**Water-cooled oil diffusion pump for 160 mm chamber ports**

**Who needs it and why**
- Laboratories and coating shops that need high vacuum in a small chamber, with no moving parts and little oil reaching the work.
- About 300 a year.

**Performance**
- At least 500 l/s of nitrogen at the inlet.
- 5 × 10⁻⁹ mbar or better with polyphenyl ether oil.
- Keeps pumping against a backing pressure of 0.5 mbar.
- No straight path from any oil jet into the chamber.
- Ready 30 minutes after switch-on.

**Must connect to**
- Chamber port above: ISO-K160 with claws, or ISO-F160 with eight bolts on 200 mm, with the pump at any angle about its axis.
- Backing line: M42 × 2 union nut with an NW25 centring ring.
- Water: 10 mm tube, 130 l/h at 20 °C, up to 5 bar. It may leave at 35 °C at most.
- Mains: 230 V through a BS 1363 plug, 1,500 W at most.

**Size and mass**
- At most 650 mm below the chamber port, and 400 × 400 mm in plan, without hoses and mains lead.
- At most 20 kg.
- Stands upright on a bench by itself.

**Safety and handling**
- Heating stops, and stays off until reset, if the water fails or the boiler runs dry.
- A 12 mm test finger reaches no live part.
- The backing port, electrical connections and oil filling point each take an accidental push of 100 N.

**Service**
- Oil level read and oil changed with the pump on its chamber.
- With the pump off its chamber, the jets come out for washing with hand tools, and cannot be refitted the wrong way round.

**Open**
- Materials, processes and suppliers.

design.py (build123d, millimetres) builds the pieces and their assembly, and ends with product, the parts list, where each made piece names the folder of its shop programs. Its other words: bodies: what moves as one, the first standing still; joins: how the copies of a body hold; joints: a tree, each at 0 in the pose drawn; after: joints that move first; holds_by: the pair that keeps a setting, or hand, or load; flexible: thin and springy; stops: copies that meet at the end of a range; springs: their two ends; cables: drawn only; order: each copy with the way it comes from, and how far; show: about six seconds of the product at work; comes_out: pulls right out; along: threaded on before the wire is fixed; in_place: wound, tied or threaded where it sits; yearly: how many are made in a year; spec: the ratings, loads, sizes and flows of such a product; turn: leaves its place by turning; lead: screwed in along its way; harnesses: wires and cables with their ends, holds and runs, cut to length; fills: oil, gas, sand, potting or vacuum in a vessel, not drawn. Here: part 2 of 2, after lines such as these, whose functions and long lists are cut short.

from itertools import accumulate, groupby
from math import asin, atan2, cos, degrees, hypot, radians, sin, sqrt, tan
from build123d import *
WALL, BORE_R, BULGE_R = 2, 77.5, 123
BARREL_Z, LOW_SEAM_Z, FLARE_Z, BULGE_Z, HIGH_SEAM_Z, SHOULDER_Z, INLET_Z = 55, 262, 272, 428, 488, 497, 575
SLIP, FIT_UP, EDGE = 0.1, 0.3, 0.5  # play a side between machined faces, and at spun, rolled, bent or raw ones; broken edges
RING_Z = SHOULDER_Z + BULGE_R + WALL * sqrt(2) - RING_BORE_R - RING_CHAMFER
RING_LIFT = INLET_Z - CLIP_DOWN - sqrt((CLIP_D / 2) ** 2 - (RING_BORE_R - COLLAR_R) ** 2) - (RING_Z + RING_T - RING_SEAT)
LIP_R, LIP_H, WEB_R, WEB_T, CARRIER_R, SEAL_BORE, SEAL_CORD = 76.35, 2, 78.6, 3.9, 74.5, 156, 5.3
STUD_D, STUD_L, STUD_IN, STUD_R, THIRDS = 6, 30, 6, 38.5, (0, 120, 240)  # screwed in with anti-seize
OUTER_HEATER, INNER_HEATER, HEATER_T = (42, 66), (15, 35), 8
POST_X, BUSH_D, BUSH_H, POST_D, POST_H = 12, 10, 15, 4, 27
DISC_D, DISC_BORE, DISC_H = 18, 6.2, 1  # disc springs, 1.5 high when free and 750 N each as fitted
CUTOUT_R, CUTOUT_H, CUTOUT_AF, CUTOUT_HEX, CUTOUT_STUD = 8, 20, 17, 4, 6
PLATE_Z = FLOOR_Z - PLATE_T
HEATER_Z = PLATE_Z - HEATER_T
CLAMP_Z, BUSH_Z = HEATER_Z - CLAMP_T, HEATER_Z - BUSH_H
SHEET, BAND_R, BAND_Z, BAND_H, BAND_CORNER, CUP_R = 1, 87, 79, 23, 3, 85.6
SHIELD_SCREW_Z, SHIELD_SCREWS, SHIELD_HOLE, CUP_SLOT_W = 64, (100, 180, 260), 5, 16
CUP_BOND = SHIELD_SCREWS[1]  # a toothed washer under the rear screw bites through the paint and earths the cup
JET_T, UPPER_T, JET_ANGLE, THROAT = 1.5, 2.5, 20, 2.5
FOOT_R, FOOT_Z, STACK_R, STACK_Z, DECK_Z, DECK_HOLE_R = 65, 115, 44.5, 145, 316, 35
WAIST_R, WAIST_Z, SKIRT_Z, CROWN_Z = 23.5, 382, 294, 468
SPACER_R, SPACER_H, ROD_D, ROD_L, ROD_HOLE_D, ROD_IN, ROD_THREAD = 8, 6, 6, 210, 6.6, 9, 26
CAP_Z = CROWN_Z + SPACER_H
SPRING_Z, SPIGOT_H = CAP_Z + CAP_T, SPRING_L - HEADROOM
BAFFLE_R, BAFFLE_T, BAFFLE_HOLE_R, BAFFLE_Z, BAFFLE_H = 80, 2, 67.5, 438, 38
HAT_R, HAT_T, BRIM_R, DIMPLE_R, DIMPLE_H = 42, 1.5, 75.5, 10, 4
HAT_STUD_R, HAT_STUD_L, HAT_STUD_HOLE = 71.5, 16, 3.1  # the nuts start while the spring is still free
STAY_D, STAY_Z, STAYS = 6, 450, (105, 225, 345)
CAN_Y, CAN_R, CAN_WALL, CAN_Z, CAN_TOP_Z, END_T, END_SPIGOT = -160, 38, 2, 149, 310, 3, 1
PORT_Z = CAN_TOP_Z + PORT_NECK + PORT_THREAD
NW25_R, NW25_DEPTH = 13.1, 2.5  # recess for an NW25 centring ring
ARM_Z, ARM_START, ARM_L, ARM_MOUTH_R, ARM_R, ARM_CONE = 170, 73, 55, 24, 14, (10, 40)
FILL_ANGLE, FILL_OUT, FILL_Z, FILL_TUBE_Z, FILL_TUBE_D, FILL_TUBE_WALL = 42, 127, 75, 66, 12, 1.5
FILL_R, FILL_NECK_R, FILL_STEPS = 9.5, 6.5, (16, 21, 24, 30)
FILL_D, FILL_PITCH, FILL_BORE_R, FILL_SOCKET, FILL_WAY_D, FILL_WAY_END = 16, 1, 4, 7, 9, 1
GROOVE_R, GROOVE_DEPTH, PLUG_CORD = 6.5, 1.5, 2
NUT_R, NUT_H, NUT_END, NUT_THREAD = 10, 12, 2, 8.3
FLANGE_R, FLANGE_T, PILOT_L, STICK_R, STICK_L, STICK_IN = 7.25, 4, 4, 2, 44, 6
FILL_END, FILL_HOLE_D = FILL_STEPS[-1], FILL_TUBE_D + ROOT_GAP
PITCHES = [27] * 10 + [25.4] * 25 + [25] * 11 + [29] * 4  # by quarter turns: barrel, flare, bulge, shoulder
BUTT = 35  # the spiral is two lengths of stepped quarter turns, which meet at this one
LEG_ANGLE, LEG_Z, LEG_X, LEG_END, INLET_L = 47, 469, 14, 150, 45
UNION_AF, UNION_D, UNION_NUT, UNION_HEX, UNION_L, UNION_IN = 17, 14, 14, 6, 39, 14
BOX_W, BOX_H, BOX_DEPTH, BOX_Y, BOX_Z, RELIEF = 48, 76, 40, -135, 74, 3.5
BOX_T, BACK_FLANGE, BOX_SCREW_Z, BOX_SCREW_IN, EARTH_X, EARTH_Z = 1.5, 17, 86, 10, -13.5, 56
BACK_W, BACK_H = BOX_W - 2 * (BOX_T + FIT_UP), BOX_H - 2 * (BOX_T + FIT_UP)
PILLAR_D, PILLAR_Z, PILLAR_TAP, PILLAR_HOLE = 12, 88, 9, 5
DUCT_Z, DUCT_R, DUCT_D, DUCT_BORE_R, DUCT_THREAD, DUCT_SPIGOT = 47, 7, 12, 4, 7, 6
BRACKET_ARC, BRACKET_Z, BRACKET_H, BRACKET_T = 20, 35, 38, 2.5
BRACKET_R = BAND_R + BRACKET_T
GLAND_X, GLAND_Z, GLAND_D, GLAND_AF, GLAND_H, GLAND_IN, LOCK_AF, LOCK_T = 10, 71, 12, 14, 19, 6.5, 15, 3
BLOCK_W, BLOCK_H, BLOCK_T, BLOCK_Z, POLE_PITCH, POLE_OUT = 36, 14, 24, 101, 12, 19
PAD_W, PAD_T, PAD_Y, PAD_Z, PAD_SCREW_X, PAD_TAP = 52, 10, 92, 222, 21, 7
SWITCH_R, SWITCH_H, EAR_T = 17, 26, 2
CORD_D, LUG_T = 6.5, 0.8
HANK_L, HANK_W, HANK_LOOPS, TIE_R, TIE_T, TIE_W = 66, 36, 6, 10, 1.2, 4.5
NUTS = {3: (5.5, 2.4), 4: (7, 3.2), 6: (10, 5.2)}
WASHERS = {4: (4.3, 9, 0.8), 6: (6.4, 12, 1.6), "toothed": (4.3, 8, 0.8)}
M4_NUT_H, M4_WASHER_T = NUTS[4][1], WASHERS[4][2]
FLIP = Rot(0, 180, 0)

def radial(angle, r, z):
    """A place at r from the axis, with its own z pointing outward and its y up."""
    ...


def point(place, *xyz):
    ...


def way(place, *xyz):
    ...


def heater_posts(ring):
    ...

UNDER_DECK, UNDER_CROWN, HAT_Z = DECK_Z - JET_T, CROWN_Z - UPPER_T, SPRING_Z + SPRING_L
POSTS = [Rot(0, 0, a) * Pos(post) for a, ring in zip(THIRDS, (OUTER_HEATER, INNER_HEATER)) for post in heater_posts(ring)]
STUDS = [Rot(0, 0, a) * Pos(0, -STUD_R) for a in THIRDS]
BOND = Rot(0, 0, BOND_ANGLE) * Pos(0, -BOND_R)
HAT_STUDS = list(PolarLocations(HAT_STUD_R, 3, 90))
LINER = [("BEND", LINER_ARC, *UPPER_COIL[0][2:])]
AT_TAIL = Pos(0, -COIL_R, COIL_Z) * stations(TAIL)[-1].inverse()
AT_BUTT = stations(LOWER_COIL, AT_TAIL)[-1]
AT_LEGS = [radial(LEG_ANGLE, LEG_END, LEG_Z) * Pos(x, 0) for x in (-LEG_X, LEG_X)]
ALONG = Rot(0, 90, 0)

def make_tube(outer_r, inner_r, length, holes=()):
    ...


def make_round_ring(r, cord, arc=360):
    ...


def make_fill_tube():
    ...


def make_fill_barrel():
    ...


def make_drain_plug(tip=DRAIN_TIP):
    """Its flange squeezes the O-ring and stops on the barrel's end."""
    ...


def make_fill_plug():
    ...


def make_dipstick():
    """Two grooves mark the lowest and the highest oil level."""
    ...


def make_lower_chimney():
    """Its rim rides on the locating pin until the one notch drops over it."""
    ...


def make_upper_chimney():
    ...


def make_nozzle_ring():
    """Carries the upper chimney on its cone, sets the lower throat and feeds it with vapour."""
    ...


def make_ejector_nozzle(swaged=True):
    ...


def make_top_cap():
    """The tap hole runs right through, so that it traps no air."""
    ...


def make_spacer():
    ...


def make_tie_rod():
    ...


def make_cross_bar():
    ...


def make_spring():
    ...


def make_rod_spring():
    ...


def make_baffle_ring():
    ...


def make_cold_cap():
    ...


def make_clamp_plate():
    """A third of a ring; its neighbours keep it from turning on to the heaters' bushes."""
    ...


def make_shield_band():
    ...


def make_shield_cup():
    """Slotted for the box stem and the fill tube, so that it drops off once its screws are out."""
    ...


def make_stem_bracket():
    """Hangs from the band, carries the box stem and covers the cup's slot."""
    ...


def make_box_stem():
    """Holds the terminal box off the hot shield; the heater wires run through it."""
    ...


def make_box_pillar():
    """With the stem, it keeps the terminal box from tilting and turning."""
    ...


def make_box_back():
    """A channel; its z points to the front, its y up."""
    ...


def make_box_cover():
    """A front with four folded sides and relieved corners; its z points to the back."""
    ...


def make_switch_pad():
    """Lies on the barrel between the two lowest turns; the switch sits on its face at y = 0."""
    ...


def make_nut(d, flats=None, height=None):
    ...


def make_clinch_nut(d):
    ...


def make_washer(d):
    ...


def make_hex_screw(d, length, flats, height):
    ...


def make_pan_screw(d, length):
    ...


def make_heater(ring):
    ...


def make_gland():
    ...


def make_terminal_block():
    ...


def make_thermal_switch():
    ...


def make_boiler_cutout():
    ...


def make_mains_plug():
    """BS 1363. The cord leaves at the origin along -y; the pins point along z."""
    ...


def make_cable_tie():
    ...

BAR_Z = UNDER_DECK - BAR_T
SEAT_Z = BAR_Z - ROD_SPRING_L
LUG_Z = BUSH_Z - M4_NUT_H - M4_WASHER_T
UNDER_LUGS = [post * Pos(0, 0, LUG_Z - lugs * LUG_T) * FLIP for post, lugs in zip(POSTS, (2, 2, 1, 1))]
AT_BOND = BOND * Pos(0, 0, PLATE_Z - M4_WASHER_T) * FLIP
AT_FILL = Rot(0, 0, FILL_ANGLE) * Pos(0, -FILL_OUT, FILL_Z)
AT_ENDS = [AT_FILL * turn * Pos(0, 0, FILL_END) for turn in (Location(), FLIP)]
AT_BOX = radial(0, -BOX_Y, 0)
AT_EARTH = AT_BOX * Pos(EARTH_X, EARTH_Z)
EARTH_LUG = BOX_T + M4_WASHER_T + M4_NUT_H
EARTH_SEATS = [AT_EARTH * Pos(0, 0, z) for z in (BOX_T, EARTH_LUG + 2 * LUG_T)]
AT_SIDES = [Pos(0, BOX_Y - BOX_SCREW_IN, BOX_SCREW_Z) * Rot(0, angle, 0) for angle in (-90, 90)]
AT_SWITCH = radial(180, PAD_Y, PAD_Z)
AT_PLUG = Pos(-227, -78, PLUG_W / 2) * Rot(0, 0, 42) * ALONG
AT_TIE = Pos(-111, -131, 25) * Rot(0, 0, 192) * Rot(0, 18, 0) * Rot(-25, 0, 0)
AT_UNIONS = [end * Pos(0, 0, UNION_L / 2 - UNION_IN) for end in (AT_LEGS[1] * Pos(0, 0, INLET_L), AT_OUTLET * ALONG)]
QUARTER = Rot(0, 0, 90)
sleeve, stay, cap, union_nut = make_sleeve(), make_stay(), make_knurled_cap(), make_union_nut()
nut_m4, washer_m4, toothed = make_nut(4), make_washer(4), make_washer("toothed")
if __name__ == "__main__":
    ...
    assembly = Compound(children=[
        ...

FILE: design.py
        radial(FILL_ANGLE, BORE_R - EDGE, FILL_TUBE_Z) * make_fill_tube(),  # Fill tube-1
        AT_FILL * make_fill_barrel(),  # Fill barrel-1
        *[end * Pos(0, 0, -GROOVE_DEPTH / 2) * make_round_ring(GROOVE_R - PLUG_CORD / 2, PLUG_CORD) for end in AT_ENDS],  # Plug O-ring
        AT_ENDS[0] * make_fill_plug(),  # Fill plug-1
        AT_ENDS[0] * Pos(0, 0, STICK_IN - PILOT_L - STICK_L) * make_dipstick(),  # Dipstick-1
        AT_ENDS[1] * make_drain_plug(),  # Drain plug-1
        *[end * Pos(0, 0, FLANGE_T + NUT_END - NUT_H) * cap for end in AT_ENDS],  # Knurled cap
        Pos(0, 0, UNDER_DECK) * FLIP * make_lower_chimney(),  # Lower chimney-1
        radial(0, STACK_R + JET_T, ARM_Z) * make_ejector_nozzle(),  # Ejector nozzle-1
        Pos(0, 0, DECK_Z) * make_nozzle_ring(),  # Nozzle ring-1
        Pos(0, 0, UNDER_CROWN) * FLIP * make_upper_chimney(),  # Upper chimney-1
        Pos(0, 0, CROWN_Z) * make_spacer(),  # Spacer-1
        Pos(0, 0, CAP_Z) * make_top_cap(),  # Top cap-1
        Pos(0, 0, CAP_Z + ROD_IN) * make_tie_rod(),  # Tie rod-1
        Pos(0, 0, BAR_Z) * make_cross_bar(),  # Cross bar-1
        *[Pos(0, 0, z) * FLIP * make_washer(6) for z in (UNDER_CROWN, SEAT_Z)],  # Washer M6
        *[Pos(0, 0, z - WASHERS[6][2]) * FLIP * make_nut(6) for z in (UNDER_CROWN, SEAT_Z, SEAT_Z - NUTS[6][1])],  # Nut M6
        Pos(0, 0, SEAT_Z) * make_rod_spring(),  # Rod spring-1
        Pos(0, 0, SPRING_Z) * make_spring(),  # Spring-1
        Pos(0, 0, BAFFLE_Z) * make_baffle_ring(),  # Baffle ring-1
        *[radial(a, BAFFLE_R + BAFFLE_T, STAY_Z) * stay for a in STAYS],  # Stay
        Pos(0, 0, HAT_Z) * FLIP * make_cold_cap(),  # Cold cap-1
        *[place * Pos(0, 0, BAFFLE_Z - BAFFLE_T) * FLIP * QUARTER * make_hex_screw(3, HAT_STUD_L, 5.5, 2) for place in HAT_STUDS],  # Baffle stud
        *[place * Pos(0, 0, BAFFLE_Z + HAT_T) * QUARTER * make_nut(3) for place in HAT_STUDS],  # Baffle nut
        Pos(0, 0, HEATER_Z) * make_heater(OUTER_HEATER),  # Outer heater-1
        Pos(0, 0, HEATER_Z) * Rot(0, 0, THIRDS[1]) * make_heater(INNER_HEATER),  # Inner heater-1
        *[Rot(0, 0, a) * Pos(0, 0, CLAMP_Z) * make_clamp_plate() for a in THIRDS],  # Clamp plate
        *[stud * Pos(0, 0, CLAMP_Z - DISC_H) * make_tube(DISC_D / 2, DISC_BORE / 2, DISC_H) for stud in STUDS],  # Disc spring
        *[stud * Pos(0, 0, CLAMP_Z - DISC_H) * FLIP * make_nut(STUD_D) for stud in STUDS],  # Clamp nut
        Pos(0, 0, PLATE_Z) * FLIP * make_boiler_cutout(),  # Boiler cut-out-1
        AT_BOND * FLIP * toothed,  # Bonding washer-1
        AT_BOND * Pos(0, 0, LUG_T) * make_pan_screw(4, 6),  # Bonding screw-1
        *[post * Pos(0, 0, BUSH_Z) * FLIP * nut_m4 for post in POSTS],  # Back nut
        *[post * Pos(0, 0, LUG_Z) * washer_m4 for post in POSTS],  # Back washer
        *[place * washer_m4 for place in UNDER_LUGS],  # Terminal washer
        *[place * Pos(0, 0, M4_WASHER_T) * nut_m4 for place in UNDER_LUGS],  # Terminal nut
        Pos(0, 0, BAND_Z - SHEET) * FLIP * make_shield_band(),  # Shield band-1
        Pos(0, 0, SHEET) * make_shield_cup(),  # Shield cup-1
        radial(CUP_BOND, BAND_R, SHIELD_SCREW_Z) * toothed,  # Bonding washer-2
        *[radial(a, BAND_R + (M4_WASHER_T if a == CUP_BOND else 0), SHIELD_SCREW_Z) * make_pan_screw(4, 6) for a in SHIELD_SCREWS],  # Shield screw
        *[radial(a, CUP_R - SHEET - SLIP, SHIELD_SCREW_Z) * FLIP * make_clinch_nut(4) for a in SHIELD_SCREWS],  # Shield nut
        Rot(0, 0, -90 - BRACKET_ARC / 2) * Pos(0, 0, BRACKET_Z) * make_stem_bracket(),  # Stem bracket-1
        radial(0, BRACKET_R, DUCT_Z) * make_box_stem(),  # Box stem-1
        AT_BOX * Pos(0, PILLAR_Z) * make_box_pillar(),  # Box pillar-1
        AT_BOX * Pos(0, BOX_Z) * make_box_back(),  # Box back-1
        AT_BOX * Pos(0, PILLAR_Z, BOX_T) * make_pan_screw(4, 8),  # Pillar screw-1
        AT_BOX * Pos(0, DUCT_Z, BOX_T) * make_nut(DUCT_D, LOCK_AF, LOCK_T),  # Stem nut-1
        AT_BOX * Pos(0, BOX_Z, BOX_DEPTH) * FLIP * make_box_cover(),  # Box cover-1
        *[side * Pos(0, 0, BACK_W / 2 - BOX_T) * FLIP * make_clinch_nut(3) for side in AT_SIDES],  # Clinch nut
        *[side * Pos(0, 0, BOX_W / 2) * make_pan_screw(3, 6) for side in AT_SIDES],  # Cover screw
        *[AT_BOX * Pos(x, GLAND_Z) * FLIP * QUARTER * make_gland() for x in (-GLAND_X, GLAND_X)],  # Gland
        *[AT_BOX * Pos(x, GLAND_Z, BOX_T) * QUARTER * make_nut(GLAND_D, LOCK_AF, LOCK_T) for x in (-GLAND_X, GLAND_X)],  # Gland nut
        AT_BOX * Pos(0, BLOCK_Z, BOX_T) * make_terminal_block(),  # Terminal block-1
        *[AT_BOX * Pos(x / 2, BLOCK_Z, BOX_T + BLOCK_T) * make_pan_screw(3, 30) for x in (-POLE_PITCH, POLE_PITCH)],  # Block screw
        *[AT_BOX * Pos(x / 2, BLOCK_Z) * FLIP * make_nut(3) for x in (-POLE_PITCH, POLE_PITCH)],  # Block nut
        AT_EARTH * FLIP * make_pan_screw(4, 12),  # Earth stud-1
        *[seat * toothed for seat in EARTH_SEATS],  # Earth washer
        *[seat * Pos(0, 0, M4_WASHER_T) * nut_m4 for seat in EARTH_SEATS],  # Earth nut
        Pos(0, PAD_Y, PAD_Z - PAD_T / 2) * make_switch_pad(),  # Switch pad-1
        AT_SWITCH * make_thermal_switch(),  # Thermal switch-1
        *[AT_SWITCH * Pos(x, 0, EAR_T) * make_pan_screw(3, 8) for x in (-PAD_SCREW_X, PAD_SCREW_X)],  # Pad screw
        AT_PLUG * make_mains_plug(),  # Mains plug-1
        AT_TIE * ALONG * make_cable_tie(),  # Cable tie-1
    ])


def made(material, finish, *names, **more):
    return {name: {"folder": name.lower().replace(" ", "_"), "material": material, "finish": finish, **more} for name in names}


def thread(male, d, pitch, start, end, at=(0, 0)):
    return {"male": male, "d": d, "pitch": pitch, "from": [*at, start], "to": [*at, end]}


def copies(name, count):
    return [f"{name}-{n + 1}" for n in range(count)]


def put(side, travel, *names):
    """One step for each copy, or list of copies, that comes from this side."""
    return [{"put": name if isinstance(name, list) else [name], "from": side, "travel": travel} for name in names]


def hank(angle):
    """A point of the spare cord: its loops lie tight in the tie and spread on the far side."""
    lap, twist = radians(angle), radians(30 - angle / HANK_LOOPS)
    off = (TIE_R - CORD_D / 2 - SLIP + 2 * (1 - cos(lap))) * min(1, HANK_LOOPS - angle / 360)
    out, up = off * cos(twist), off * sin(twist)
    return point(AT_TIE, (HANK_L + out) * sin(lap), (HANK_W + out) * cos(lap) - HANK_W, up)


def hank_loop(n):
    points = [hank(360 * n + angle) for angle in range(0, 361, 30)]
    return [round(sum((b - a).length for a, b in zip(points, points[1:]))), *points[1:-1], f"tie{n + 1}"]


def pole(number, side):
    """Ways -1, 0 and 1 of the block are neutral, live and switched live; each takes two wires."""
    return {"on": "Terminal block-1", "by": "ferrule", "out": BELOW,
            "at": point(AT_BOX, number * POLE_PITCH + side * 1.8, BLOCK_Z - BLOCK_H / 2, BOX_T + POLE_OUT)}


def earth_lug(layer, out):
    return {"on": "Earth stud-1", "by": "ring M4", "at": point(AT_EARTH, 0, 0, EARTH_LUG + layer * LUG_T), "out": out, "row": FRONT}


def heater_lug(post, layer, out):
    """Squeezed between two nuts and washers, so that the ceramic bush bears no load."""
    return {"on": "Outer heater-1" if post < 2 else "Inner heater-1", "by": "ring M4 nickel", "at": point(POSTS[post], 0, 0, LUG_Z - layer * LUG_T),
            "out": out, "row": BELOW}


def cutout_lead(x):
    return {"on": "Boiler cut-out-1", "by": "lead", "at": (x, 0, PLATE_Z - CUTOUT_H), "out": BELOW}


def gland(copy, x):
    return {"by": copy, "at": point(AT_BOX, x, GLAND_Z, -GLAND_H / 2), "along": FRONT}


def strip(copy, x):
    return {"on": copy, "by": "strip", "at": point(AT_BOX, x, GLAND_Z, GLAND_IN + 4), "along": FRONT}


ABOVE, BELOW, FRONT, REAR, LEFT, RIGHT = (0, 0, 1), (0, 0, -1), (0, -1, 0), (0, 1, 0), (-1, 0, 0), (1, 0, 0)
LEG_WAY, FILL_WAY, TAIL_WAY = way(AT_LEGS[0], 0, 0, 1), way(AT_FILL, 0, -1, 0), way(AT_TAIL, -1, 0, 0)
IN_WALL, BAFFLE_TILT = radial(LEG_ANGLE, BULGE_R, LEG_Z), 22  # tilted so, the baffle's long legs thread through the wall
UNSCREW = 360 * (NUT_H - NUT_END - FLANGE_T) / FILL_PITCH
DRAW = STICK_L + PILOT_L
UNION = {"bought": "compression union for 10 mm tube", "material": "brass", "finish": "bronze"}
VESSEL = [f"{name}-1" for name in ("Barrel", "Flare", "Shoulder", "Boiler plate", "Inlet collar", "Side arm", "Condenser can",
                                   "Condenser floor", "Condenser top", "Backing port", "Fill tube", "Fill barrel", "Fill plug", "Drain plug",
                                   "Baffle pipe")] + copies("Sleeve", 2)
INSIDE = [copy for count, names in (
    (1, ("Lower chimney", "Upper chimney", "Nozzle ring", "Ejector nozzle", "Spacer", "Top cap", "Tie rod", "Cross bar", "Spring", "Rod spring",
         "Baffle ring", "Cold cap", "Condenser insert", "Locating pin", "Dipstick", "Centring ring", "Inlet O-ring")),
    (2, ("Plug O-ring", "Washer M6")), (3, ("Nut M6", "Stay", "Baffle stud", "Baffle nut", "Foot guide"))) for name in names for copy in copies(name, count)]
VOLTS, WATTS, AMPS = 230, 1350, 5.9
HOT_WIRE = "1.0 mm2 mica-glass nickel-clad"  # heater wire for 540 C

product = {
    "name": "Oil diffusion vacuum pump, ISO160",
    "yearly": 300,
    "pieces": {
        **made("stainless steel 304", "stainless steel", "Barrel", "Flare", "Shoulder", "Boiler plate", "Inlet collar", "Lower coil", "Upper coil",
               "Condenser coil", "Return bend", "Baffle pipe", "Coil liner", "Sleeve", "Side arm", "Condenser can", "Condenser floor",
               "Condenser top", "Condenser insert", "Backing port", "Fill tube", "Fill plug", "Dipstick", "Drain plug", "Cross bar", "Spring", "Stay",
               "Rod spring", "Locating pin", "Foot guide", "Box pillar"),
        **made("stainless steel 304", "stainless steel", "Fill barrel",
               threads=[thread(True, FILL_D, FILL_PITCH, s * FILL_STEPS[2], s * FILL_END) for s in (1, -1)]),
        **made("stainless steel 304", "stainless steel", "Tie rod", threads=[thread(True, ROD_D, 1, z, z - ROD_THREAD) for z in (0, ROD_THREAD - ROD_L)]),
        **made("brass C360", "nickel", "Knurled cap", threads=[thread(False, FILL_D, FILL_PITCH, 0, NUT_THREAD)]),
        **made("aluminium 5052-H32", "aluminium", "Lower chimney", "Upper chimney"),
        **made("aluminium 6061-T6", "aluminium", "Nozzle ring", "Spacer"),
        **made("aluminium 6061-T6", "aluminium", "Top cap", threads=[thread(False, ROD_D, 1, 0, ROD_IN + 2)]),
        **made("aluminium 6061-T4", "aluminium", "Ejector nozzle", set=True),
        **made("copper", "nickel", "Baffle ring", "Cold cap"),
        **made("copper", "copper", "Switch pad"),
        **made("mild steel S235", "#74432e paint", "Bolting ring"),
        **made("mild steel S235", "blackened steel", "Clamp plate"),
        **made("stainless steel 304", "#6e4a35 paint", "Box stem"),
        **made("steel DC01", "#6e4a35 paint", "Shield band", "Shield cup", "Stem bracket"),
        **made("steel DC01", "zinc steel", "Box back", "Box cover"),
        "Retaining ring": {"bought": "round wire retaining clip for ISO-K160, 180 x 5", "material": "spring steel", "finish": "brass"},
        "Centring ring": {"bought": "ISO160 centring ring", "material": "aluminium", "finish": "aluminium"},
        "Outer ring": {"bought": "ISO160 outer ring", "material": "aluminium", "finish": "aluminium"},
        "Inlet O-ring": {"bought": "ORING 156x5.3", "material": "rubber FKM"},
        "Plug O-ring": {"bought": "ORING 9x2", "material": "rubber FKM"},
        "Union body": {**UNION, "threads": [thread(True, UNION_D, 1, s * UNION_HEX / 2, s * (UNION_L - UNION_NUT) / 2) for s in (1, -1)]},
        **{name: {**UNION, "finish": finish, "threads": [thread(False, UNION_D, 1, UNION_NUT, UNION_NUT / 2)]}
           for name, finish in (("Union nut", "bronze"), ("Plated union nut", "nickel"))},
        **{name: {"bought": f"sheathed ring heater {VOLTS} V {watts} W with ceramic-bushed M4 terminals", "material": "stainless steel", "finish": "stainless steel",
                  "grams": grams, "threads": [thread(True, POST_D, 0.7, -BUSH_H, -POST_H, post) for post in heater_posts(ring)]}
           for name, ring, watts, grams in (("Outer heater", OUTER_HEATER, 1000, 320), ("Inner heater", INNER_HEATER, 350, 140))},
        "Thermal switch": {"bought": "bimetal thermal cut-out 250 V 10 A, opens at 80 C, manual reset", "material": "bakelite", "finish": "black plastic", "grams": 40},
        "Boiler cut-out": {"bought": "ceramic thermal cut-out 250 V 10 A, opens at 400 C, manual reset, M4 stud, mica-glass leads", "material": "ceramic steatite",
                           "finish": "white ceramic", "grams": 15, "threads": [thread(True, 4, 0.7, 0, -CUTOUT_STUD)]},
        "Disc spring": {"bought": "disc spring washer DIN 2093 18 x 6.2 x 0.8", "material": "nickel alloy 718", "finish": "stainless steel"},
        "Terminal block": {"bought": "ceramic terminal block, 3 ways, 450 V 24 A", "material": "ceramic steatite", "finish": "white ceramic", "grams": 28},
        **{name: {"bought": "toothed lock washer M4, 4.3 x 8", "material": "stainless steel 304", "finish": "stainless steel"}
           for name in ("Earth washer", "Bonding washer")},
        "Cable tie": {"bought": "cable tie 4.5 mm", "material": "PA6", "finish": "black plastic", "flexible": True},
        "Mains plug": {"bought": "BS 1363 mains plug 250 V with 10 A fuse", "material": "bakelite", "finish": "white plastic", "grams": 55},
        "Gland": {"bought": "cable gland M12 x 1.5 for 3 to 7 mm", "material": "brass", "finish": "nickel", "threads": [thread(True, GLAND_D, 1.5, 0, -GLAND_IN)]},
        **{name: {"bought": f"lock nut M{d} x {pitch}", "material": "brass", "finish": "nickel", "threads": [thread(False, d, pitch, 0, LOCK_T)]}
           for name, d, pitch in (("Gland nut", GLAND_D, 1.5), ("Stem nut", DUCT_D, 1))},
        **{name: {"bought": size, "material": "stainless steel 304", "finish": "stainless steel"} for name, size in {
            "Boiler stud": "ROD M6x30", "Clamp nut": "ISO4032 M6", "Washer M6": "ISO7089 M6", "Nut M6": "ISO4032 M6",
            "Baffle stud": "ISO4017 M3x16", "Baffle nut": "ISO4032 M3", "Earth stud": "ISO7045 M4x12", "Earth nut": "ISO4032 M4",
            "Back nut": "ISO4032 M4", "Back washer": "ISO7089 M4", "Terminal washer": "ISO7089 M4", "Terminal nut": "ISO4032 M4",
            "Shield screw": "ISO7045 M4x6", "Shield nut": "CLINCH M4",
            "Bonding screw": "ISO7045 M4x6", "Block screw": "ISO7045 M3x30", "Block nut": "ISO4032 M3", "Pad screw": "ISO7045 M3x8",
            "Pillar screw": "ISO7045 M4x8", "Cover screw": "ISO7045 M3x6", "Clinch nut": "CLINCH M3"}.items()},
    },
    "bodies": {"pump": ["Barrel-1"], "bolting ring": ["Bolting ring-1"], "fill cap": ["Knurled cap-1"], "dipstick": ["Fill plug-1", "Dipstick-1"],
               "drain cap": ["Knurled cap-2"], "drain plug": ["Drain plug-1"]},
    "joins": [
        # TIG welds. Side arm, boiler plate and fill tube are welded from inside the open barrel, before the coil goes on, and so is the flare.
        # The locating pin's weld is dressed flush for the chimney's foot.
        *[[f"{a}-1", f"{b}-1", "weld"] for a, b in (
            ("Locating pin", "Boiler plate"), ("Boiler plate", "Barrel"), ("Barrel", "Flare"), ("Flare", "Shoulder"),
            ("Shoulder", "Inlet collar"), ("Side arm", "Barrel"), ("Side arm", "Condenser can"), ("Condenser floor", "Condenser can"),
            ("Condenser top", "Condenser can"), ("Condenser insert", "Condenser top"), ("Backing port", "Condenser top"), ("Fill tube", "Barrel"),
            ("Fill tube", "Fill barrel"), ("Shield band", "Barrel"), ("Stem bracket", "Shield band"), ("Box stem", "Stem bracket"), ("Box pillar", "Barrel"))],
        *[[copy, "Boiler plate-1", "weld"] for copy in copies("Foot guide", 3)],
        *[[copy, "Flare-1", "weld"] for copy in copies("Stay", 3) + copies("Sleeve", 2)],
        # Silver brazed by torch. What faces the vacuum comes first, with a filler free of zinc and cadmium that melts from 770 C; the rest runs at 650 C.
        # The coils are sprung open to go on, then drawn tight and tacked. Every water joint is a lap, tested before the coils are brazed down.
        *[[f"{a}-1", f"{b}-1", "solder"] for a, b in (
            ("Lower coil", "Barrel"), ("Lower coil", "Flare"), ("Upper coil", "Flare"), ("Upper coil", "Shoulder"), ("Condenser coil", "Condenser can"),
            ("Baffle pipe", "Baffle ring"), ("Switch pad", "Barrel"), ("Dipstick", "Fill plug"), ("Coil liner", "Lower coil"), ("Coil liner", "Upper coil"))],
        *[[sleeve, f"{pipe}-1", "solder"] for sleeve, pipes in zip(copies("Sleeve", 5), (
            ("Baffle pipe",), ("Baffle pipe",), ("Upper coil", "Return bend"), ("Lower coil", "Condenser coil"), ("Baffle pipe", "Return bend"))) for pipe in pipes],
        *[[copy, "Baffle ring-1", "solder"] for copy in copies("Stay", 3) + copies("Baffle stud", 3)],
        # Each nut drives a loose ferrule that bites the tube
        ["Union nut-1", "Baffle pipe-1", "crimp"], ["Union nut-3", "Condenser coil-1", "crimp"],
        ["Ejector nozzle-1", "Lower chimney-1", "stake"],
        *[[copy, "Box back-1", "press"] for copy in copies("Clinch nut", 2)],
        *[[copy, "Shield cup-1", "press"] for copy in copies("Shield nut", 3)],
        ["Retaining ring-1", "Inlet collar-1", "snap"],
        ["Centring ring-1", "Inlet collar-1", "rests"], ["Outer ring-1", "Inlet collar-1", "rests"],
        # The jet stack stands on the boiler floor under the spring, and lifts out for cleaning
        ["Lower chimney-1", "Boiler plate-1", "rests"],
    ],
    "joints": [
        {"name": "ring", "type": "turn-slide", "on": "pump", "moves": "bolting ring", "at": [0, 0, RING_Z], "axis": ABOVE, "range": [0, RING_LIFT], "holds_by": "hand"},
        # A cap is free after six turns
        *[{"name": cap, "type": "screw", "on": "pump", "moves": cap, "at": end.position, "axis": axis, "pitch": FILL_PITCH, "range": [0, UNSCREW], "comes_out": True}
          for cap, end, axis in zip(("fill cap", "drain cap"), AT_ENDS, (ABOVE, BELOW))],
        {"name": "dipstick", "type": "slide", "on": "pump", "moves": "dipstick", "at": AT_ENDS[0].position, "axis": ABOVE, "range": [0, DRAW],
         "comes_out": True, "after": {"fill cap": UNSCREW}, "holds_by": "hand"},
        {"name": "drain plug", "type": "slide", "on": "pump", "moves": "drain plug", "at": AT_ENDS[1].position, "axis": BELOW, "range": [0, PILOT_L],
         "comes_out": True, "after": {"drain cap": UNSCREW}, "holds_by": ["Knurled cap-2", "Drain plug-1"]},
    ],
    "stops": [
        {"joint": "ring.slide", "at": 0, "between": ["Bolting ring-1", "Shoulder-1"]},
        {"joint": "ring.slide", "at": RING_LIFT, "between": ["Bolting ring-1", "Retaining ring-1"]},
        {"joint": "dipstick", "at": 0, "between": ["Fill plug-1", "Fill barrel-1"]},
        {"joint": "drain plug", "at": 0, "between": ["Drain plug-1", "Fill barrel-1"]},
    ],
    "springs": [{"copy": "Spring-1", "from": ["pump", [0, 0, SPRING_Z]], "to": ["pump", [0, 0, HAT_Z]]},
                {"copy": "Rod spring-1", "from": ["pump", [0, 0, SEAT_Z]], "to": ["pump", [0, 0, BAR_Z]]}],
    "order": [
        {"group": "lid", "steps": [{"put": ["Condenser top-1"]}, *put(ABOVE, 20, "Backing port-1"), *put(BELOW, 20, "Condenser insert-1")]},
        {"group": "condenser", "steps": [
            {"put": ["Condenser can-1"]}, *put(REAR, 30, "Side arm-1"), *put(BELOW, 20, "Condenser floor-1"), *put(ABOVE, 60, "@lid")]},
        {"put": ["Barrel-1"]}, *put(FRONT, 30, "@condenser"),
        {"group": "boiler", "steps": [{"put": ["Boiler plate-1"]}, *put(ABOVE, 20, "Locating pin-1", copies("Foot guide", 3))]},
        *put(BELOW, 60, "@boiler", "Shield band-1"),
        {"group": "filler", "steps": [{"put": ["Fill tube-1"]}, *put(FILL_WAY, 20, "Fill barrel-1")]}, *put(FILL_WAY, 60, "@filler"),
        {"group": "stem", "steps": [{"put": ["Stem bracket-1"]}, *put(FRONT, 20, "Box stem-1")]}, *put(FRONT, 20, "Box pillar-1", "@stem"),
        {"group": "coils", "steps": [
            {"put": ["Lower coil-1"]}, {"put": ["Coil liner-1"], "path": [(0, 0, 1), (0, 0, 30)], "lead": PITCHES[BUTT], "at": point(AT_BUTT, 0, LINER[0][2], 0)},
            *put(TAIL_WAY, 80, "Sleeve-4", "Condenser coil-1")]},
        *put(ABOVE, 240, "@coils", "Flare-1"),

        {"group": "baffle", "steps": [{"put": ["Baffle ring-1"]}, *put(BELOW, 50, copies("Baffle stud", 3), "Baffle pipe-1")]},
        {"put": ["@baffle"], "turn": {"at": IN_WALL.position, "axis": way(IN_WALL, 1, 0, 0), "angle": BAFFLE_TILT},
         "path": [way(IN_WALL * Rot(BAFFLE_TILT, 0, 0), 0, 0, -80), (0, 0, 60)]}, *put(LEG_WAY, 90, copies("Sleeve", 2)),
        *[{"put": [stay], "path": [(0, 0, -17.5), way(radial(a, 0, 0), 0, 0, -100), (0, 0, 80)]} for stay, a in zip(copies("Stay", 3), STAYS)],
        {"group": "head", "steps": [{"put": ["Shoulder-1"]}, *put(ABOVE, 20, "Inlet collar-1")]}, *put(ABOVE, 30, "@head"),
        {"put": ["Upper coil-1"], "path": [(0, 0, 50), (0, 0, 110)], "lead": PITCHES[BUTT], "at": [0, 0, 0]},
        *put(LEG_WAY, 30, ["Sleeve-3", "Sleeve-5"], "Return bend-1"), *put(REAR, 40, "Switch pad-1"),
        {"group": "top jet", "steps": [{"put": ["Tie rod-1"]}, *put(ABOVE, 200, "Nut M6-1", "Washer M6-1", "Upper chimney-1", "Spacer-1", "Top cap-1")]},
        {"group": "jets", "steps": [
            {"put": ["Lower chimney-1"]}, *put(FRONT, 30, "Ejector nozzle-1"), *put(ABOVE, 60, "Nozzle ring-1", "@top jet"),
            *put(BELOW, 270, "Cross bar-1", "Rod spring-1", "Washer M6-2", "Nut M6-2", "Nut M6-3")]},
        *put(ABOVE, 530, "@jets"), *put(ABOVE, 150, "Spring-1", "Cold cap-1", copies("Baffle nut", 3)),
        *put(BELOW, 50, "Boiler cut-out-1", copies("Boiler stud", 3), "Outer heater-1", "Inner heater-1", copies("Clamp plate", 3), copies("Disc spring", 3),
             copies("Clamp nut", 3), copies("Back nut", 4), copies("Back washer", 4), "Bonding washer-1", "Bonding screw-1"),
        {"group": "box", "steps": [
            {"put": ["Box back-1"]}, *[{"put": [nut], "path": [(x, 0, 0), (0, -30, 0)]} for nut, x in zip(copies("Clinch nut", 2), (5, -5))],
            *put(REAR, 20, "Earth stud-1"), *put(FRONT, 30, "Earth washer-1", "Earth nut-1"),
            *put(REAR, 20, copies("Gland", 2)),
            *put(FRONT, 40, copies("Gland nut", 2), "Terminal block-1", copies("Block screw", 2)), *put(REAR, 20, copies("Block nut", 2))]},
        *put(FRONT, 40, "@box", "Pillar screw-1", "Stem nut-1"), *put(BELOW, 20, copies("Terminal washer", 4), copies("Terminal nut", 4)),
        {"group": "shield", "steps": [
            {"put": ["Shield cup-1"]},
            *[{"put": [nut], "path": [way(radial(a, 0, 0), 0, 0, -10), (0, 0, 30)]} for nut, a in zip(copies("Shield nut", 3), SHIELD_SCREWS)]]},
        *put(BELOW, 80, "@shield"), *put(REAR, 20, "Bonding washer-2"),
        *[{"put": [screw], "from": way(radial(a, 0, 0), 0, 0, 1), "travel": 20} for screw, a in zip(copies("Shield screw", 3), SHIELD_SCREWS)],
        *put(REAR, 40, "Thermal switch-1", copies("Pad screw", 2)), *put(ABOVE, 60, "Mains plug-1"),
        {"put": ["Cable tie-1"], "in_place": "tied"},  # it is pulled shut only once the cord is coiled
        *put(FRONT, 50, "Earth washer-2", "Earth nut-2", "Box cover-1"), *put(LEFT, 20, "Cover screw-1"), *put(RIGHT, 20, "Cover screw-2"),
        *put(LEG_WAY, 30, "Union nut-1", "Union body-1", "Union nut-2"), *put(RIGHT, 30, "Union nut-3", "Union body-2", "Plated union nut-1"),
        {"group": "dipstick", "steps": [{"put": ["Fill plug-1"]}, *put(BELOW, 20, "Dipstick-1")]},
        *put(BELOW, 25, "Plug O-ring-2", "Drain plug-1", "Knurled cap-2"), *put(ABOVE, 50, "Plug O-ring-1", "@dipstick", "Knurled cap-1"),
        *put(ABOVE, 50, "Bolting ring-1", "Retaining ring-1", "Centring ring-1", "Inlet O-ring-1", "Outer ring-1"),
    ],
    "show": [{"move": {"ring.slide": RING_LIFT}, "seconds": 1}, {"move": {"ring.turn": 45}, "seconds": 1},
             {"move": {"fill cap": UNSCREW}, "seconds": 1.5}, {"move": {"dipstick": DRAW}, "seconds": 1},
             {"move": {"dipstick": 0}, "seconds": 1}, {"move": {"fill cap": 0}, "seconds": 1}],
    "harnesses": [
        {"name": "Mains cord", "after": "Cable tie-1",
         "ends": {"plug": {"on": "Mains plug-1", "by": "mould", "at": AT_PLUG.position, "out": way(AT_PLUG, 0, -1, 0)},
                  "cores": strip("Gland-1", -GLAND_X), "n": pole(-1, 1), "l": pole(0, -1), "pe": earth_lug(1, (1, 0, 0.45))},
         "holds": {"gland": gland("Gland-1", -GLAND_X),
                   **{f"tie{n}": {"by": "Cable tie-1", "at": hank(360 * n), "along": way(AT_TIE, 1, 0, 0)} for n in range(HANK_LOOPS + 1)}},
         "runs": [["gland", 150, (-20, -96, 68), (-46, -93, 57), (-72, -114, 42), "tie0", *(item for n in range(HANK_LOOPS) for item in hank_loop(n)), 140, "plug"],
                  ["cores", 20, "gland"], ["cores", 25, "n"], ["cores", 29, "l"], ["cores", 55, (-9, -157, 70), (0, -161, 67), (8, -153, 64), (4, -144, 63), "pe"]],
         "cables": [{"kind": "3x1.0 white silicone cable", "d": CORD_D, "from": "plug", "to": "cores",
                     "cores": [["L", "1", "1", "brown", AMPS], ["N", "2", "2", "blue", AMPS], ["PE", "3", "3", "green-yellow"]]}],
         "wires": [["L", "cores.1", "l.1", "1.0 mm2 silicone brown", AMPS], ["N", "cores.2", "n.1", "1.0 mm2 silicone blue", AMPS],
                   ["PE", "cores.3", "pe.1", "1.0 mm2 silicone green-yellow"]]},
        {"name": "Switch link", "after": "Cable tie-1",
         "ends": {"switch": {"on": "Thermal switch-1", "by": "lead", "at": point(AT_SWITCH, -SWITCH_R, 0, SWITCH_H / 2), "out": RIGHT},
                  "cores": strip("Gland-2", GLAND_X), "l": pole(0, 1), "sw": pole(1, -1)},
         "holds": {"gland": gland("Gland-2", GLAND_X),
                   "tail": {"tie": "Lower coil-1", "at": (-33, -104, 199), "along": (0.8, 0.6, 0)}},  # keeps it off the hot barrel
         "runs": [["gland", 215, (3, -100, 74), (-18, -96, 80), (-46, -100, 100), (-61, -114, 160), "tail", 380, (45, -100, 204),
                   (80, -82, 180), (104, -50, 168), (114, -10, 182), (96, 50, 214), (55, 98, 222), "switch"],
                  ["cores", 20, "gland"], ["cores", 28, "l"], ["cores", 25, "sw"]],
         "cables": [{"kind": "2x1.0 white silicone cable", "d": CORD_D, "from": "switch", "to": "cores",
                     "cores": [["L", "1", "1", "brown", AMPS], ["L1", "2", "2", "black", AMPS]]}],
         "wires": [["L", "cores.1", "l.1", "1.0 mm2 silicone brown", AMPS], ["L1", "cores.2", "sw.1", "1.0 mm2 silicone black", AMPS]]},
        # The leads go through the stem bare, and get their ends in the box
        {"name": "Heater leads", "after": "Stem nut-1",
         "ends": {**{name: {**end, "fitted_in_place": True} for name, end in (("n", pole(-1, -1)), ("sw", pole(1, 1)), ("pe", earth_lug(0, RIGHT)))},
                  "bond": {"on": "Bonding screw-1", "by": "ring M4 nickel", "at": AT_BOND.position, "out": way(BOND, 1, 0, 0), "row": BELOW},
                  "cutout": cutout_lead(-4), "outer_n": heater_lug(0, 0, FRONT)},
         "holds": {"box": {"at": (0, BOX_Y - DUCT_THREAD, DUCT_Z), "along": REAR}, "cup": {"at": (0, DUCT_SPIGOT - BRACKET_R, DUCT_Z), "along": REAR}},
         "runs": [["n", 49, "box"], ["sw", 49, "box"], ["pe", 52, (8, -145, 56), (11, -155, 54), (3, -159, 49), "box"], ["box", 59, "cup"],
                  ["cup", 38, "outer_n"], ["cup", 115, (2, -74, 26), (0, -50, 15), (-3, -14, 15), "cutout"], ["cup", 39, "bond"]],
         "wires": [["N", "n.1", "outer_n.1", f"{HOT_WIRE} blue", AMPS], ["L1", "sw.1", "cutout.1", f"{HOT_WIRE} brown", AMPS],
                   ["PE", "pe.1", "bond.1", f"{HOT_WIRE} green-yellow"]]},
        {"name": "Heater links", "after": "Stem nut-1",
         "ends": {"cutout": cutout_lead(4), "outer_l": heater_lug(1, 1, REAR), "link_n": heater_lug(0, 1, (-1, 2, 0)), "inner_n": heater_lug(3, 0, LEFT),
                  "link_l": heater_lug(1, 0, (2, 1, 0)), "inner_l": heater_lug(2, 0, (1, -2, 0))},
         "runs": [["cutout", 50, "outer_l"], ["link_n", 85, (-22, -10, 21), (-15, 14, 22), "inner_n"], ["link_l", 45, "inner_l"]],
         "wires": [["L2", "cutout.1", "outer_l.1", f"{HOT_WIRE} brown", AMPS],
                   ["N", "link_n.1", "inner_n.1", f"{HOT_WIRE} blue", 1.5], ["L2", "link_l.1", "inner_l.1", f"{HOT_WIRE} brown", 1.5]]},
    ],
    "fills": [{"in": "Boiler plate-1", "of": "polyphenyl ether oil", "litres": 0.25}],
    "spec": {
        "mates": [["Inlet collar-1", "ISO-K160 flange", [0, 0, INLET_Z], ABOVE], ["Centring ring-1", "ISO160 ring"], ["Bolting ring-1", "PCD 200"],
                  ["Backing port-1", "M42x2"], ["Union body-1", "compression union 10"], ["Union body-2", "compression union 10"], ["Mains plug-1", "BS 1363"]],
        "vacuum": VESSEL, "mbar": 5e-9, "meets": ["polyphenyl ether", "silicone oil", "air"], "grams": 18000,
        "range_c": [20, 300],  # boiler and jets only; the inlet seal stays near the water's temperature
        "wetted": [*VESSEL, *INSIDE],
        "volts": VOLTS, "watts": WATTS, "hot": {"Outer heater-1": 500, "Inner heater-1": 500, "Boiler cut-out-1": 350},
        "loads": [{"in": "Lower coil-1", "bar": 5},
                  *[{"on": copy, "newtons": 100, "way": push} for copy, push in (("Backing port-1", RIGHT), ("Box cover-1", BELOW), ("Fill barrel-1", BELOW))]],
        "flows": [{"of": "water", "bar": 5, "in": AT_UNIONS[0].position, "out": AT_UNIONS[1].position, "bore": 7},
                  {"of": "air", "bar": 0, "in": [0, 0, INLET_Z + WEB_T], "out": [0, CAN_Y, PORT_Z - NW25_DEPTH], "bore": 6}],
    },
}
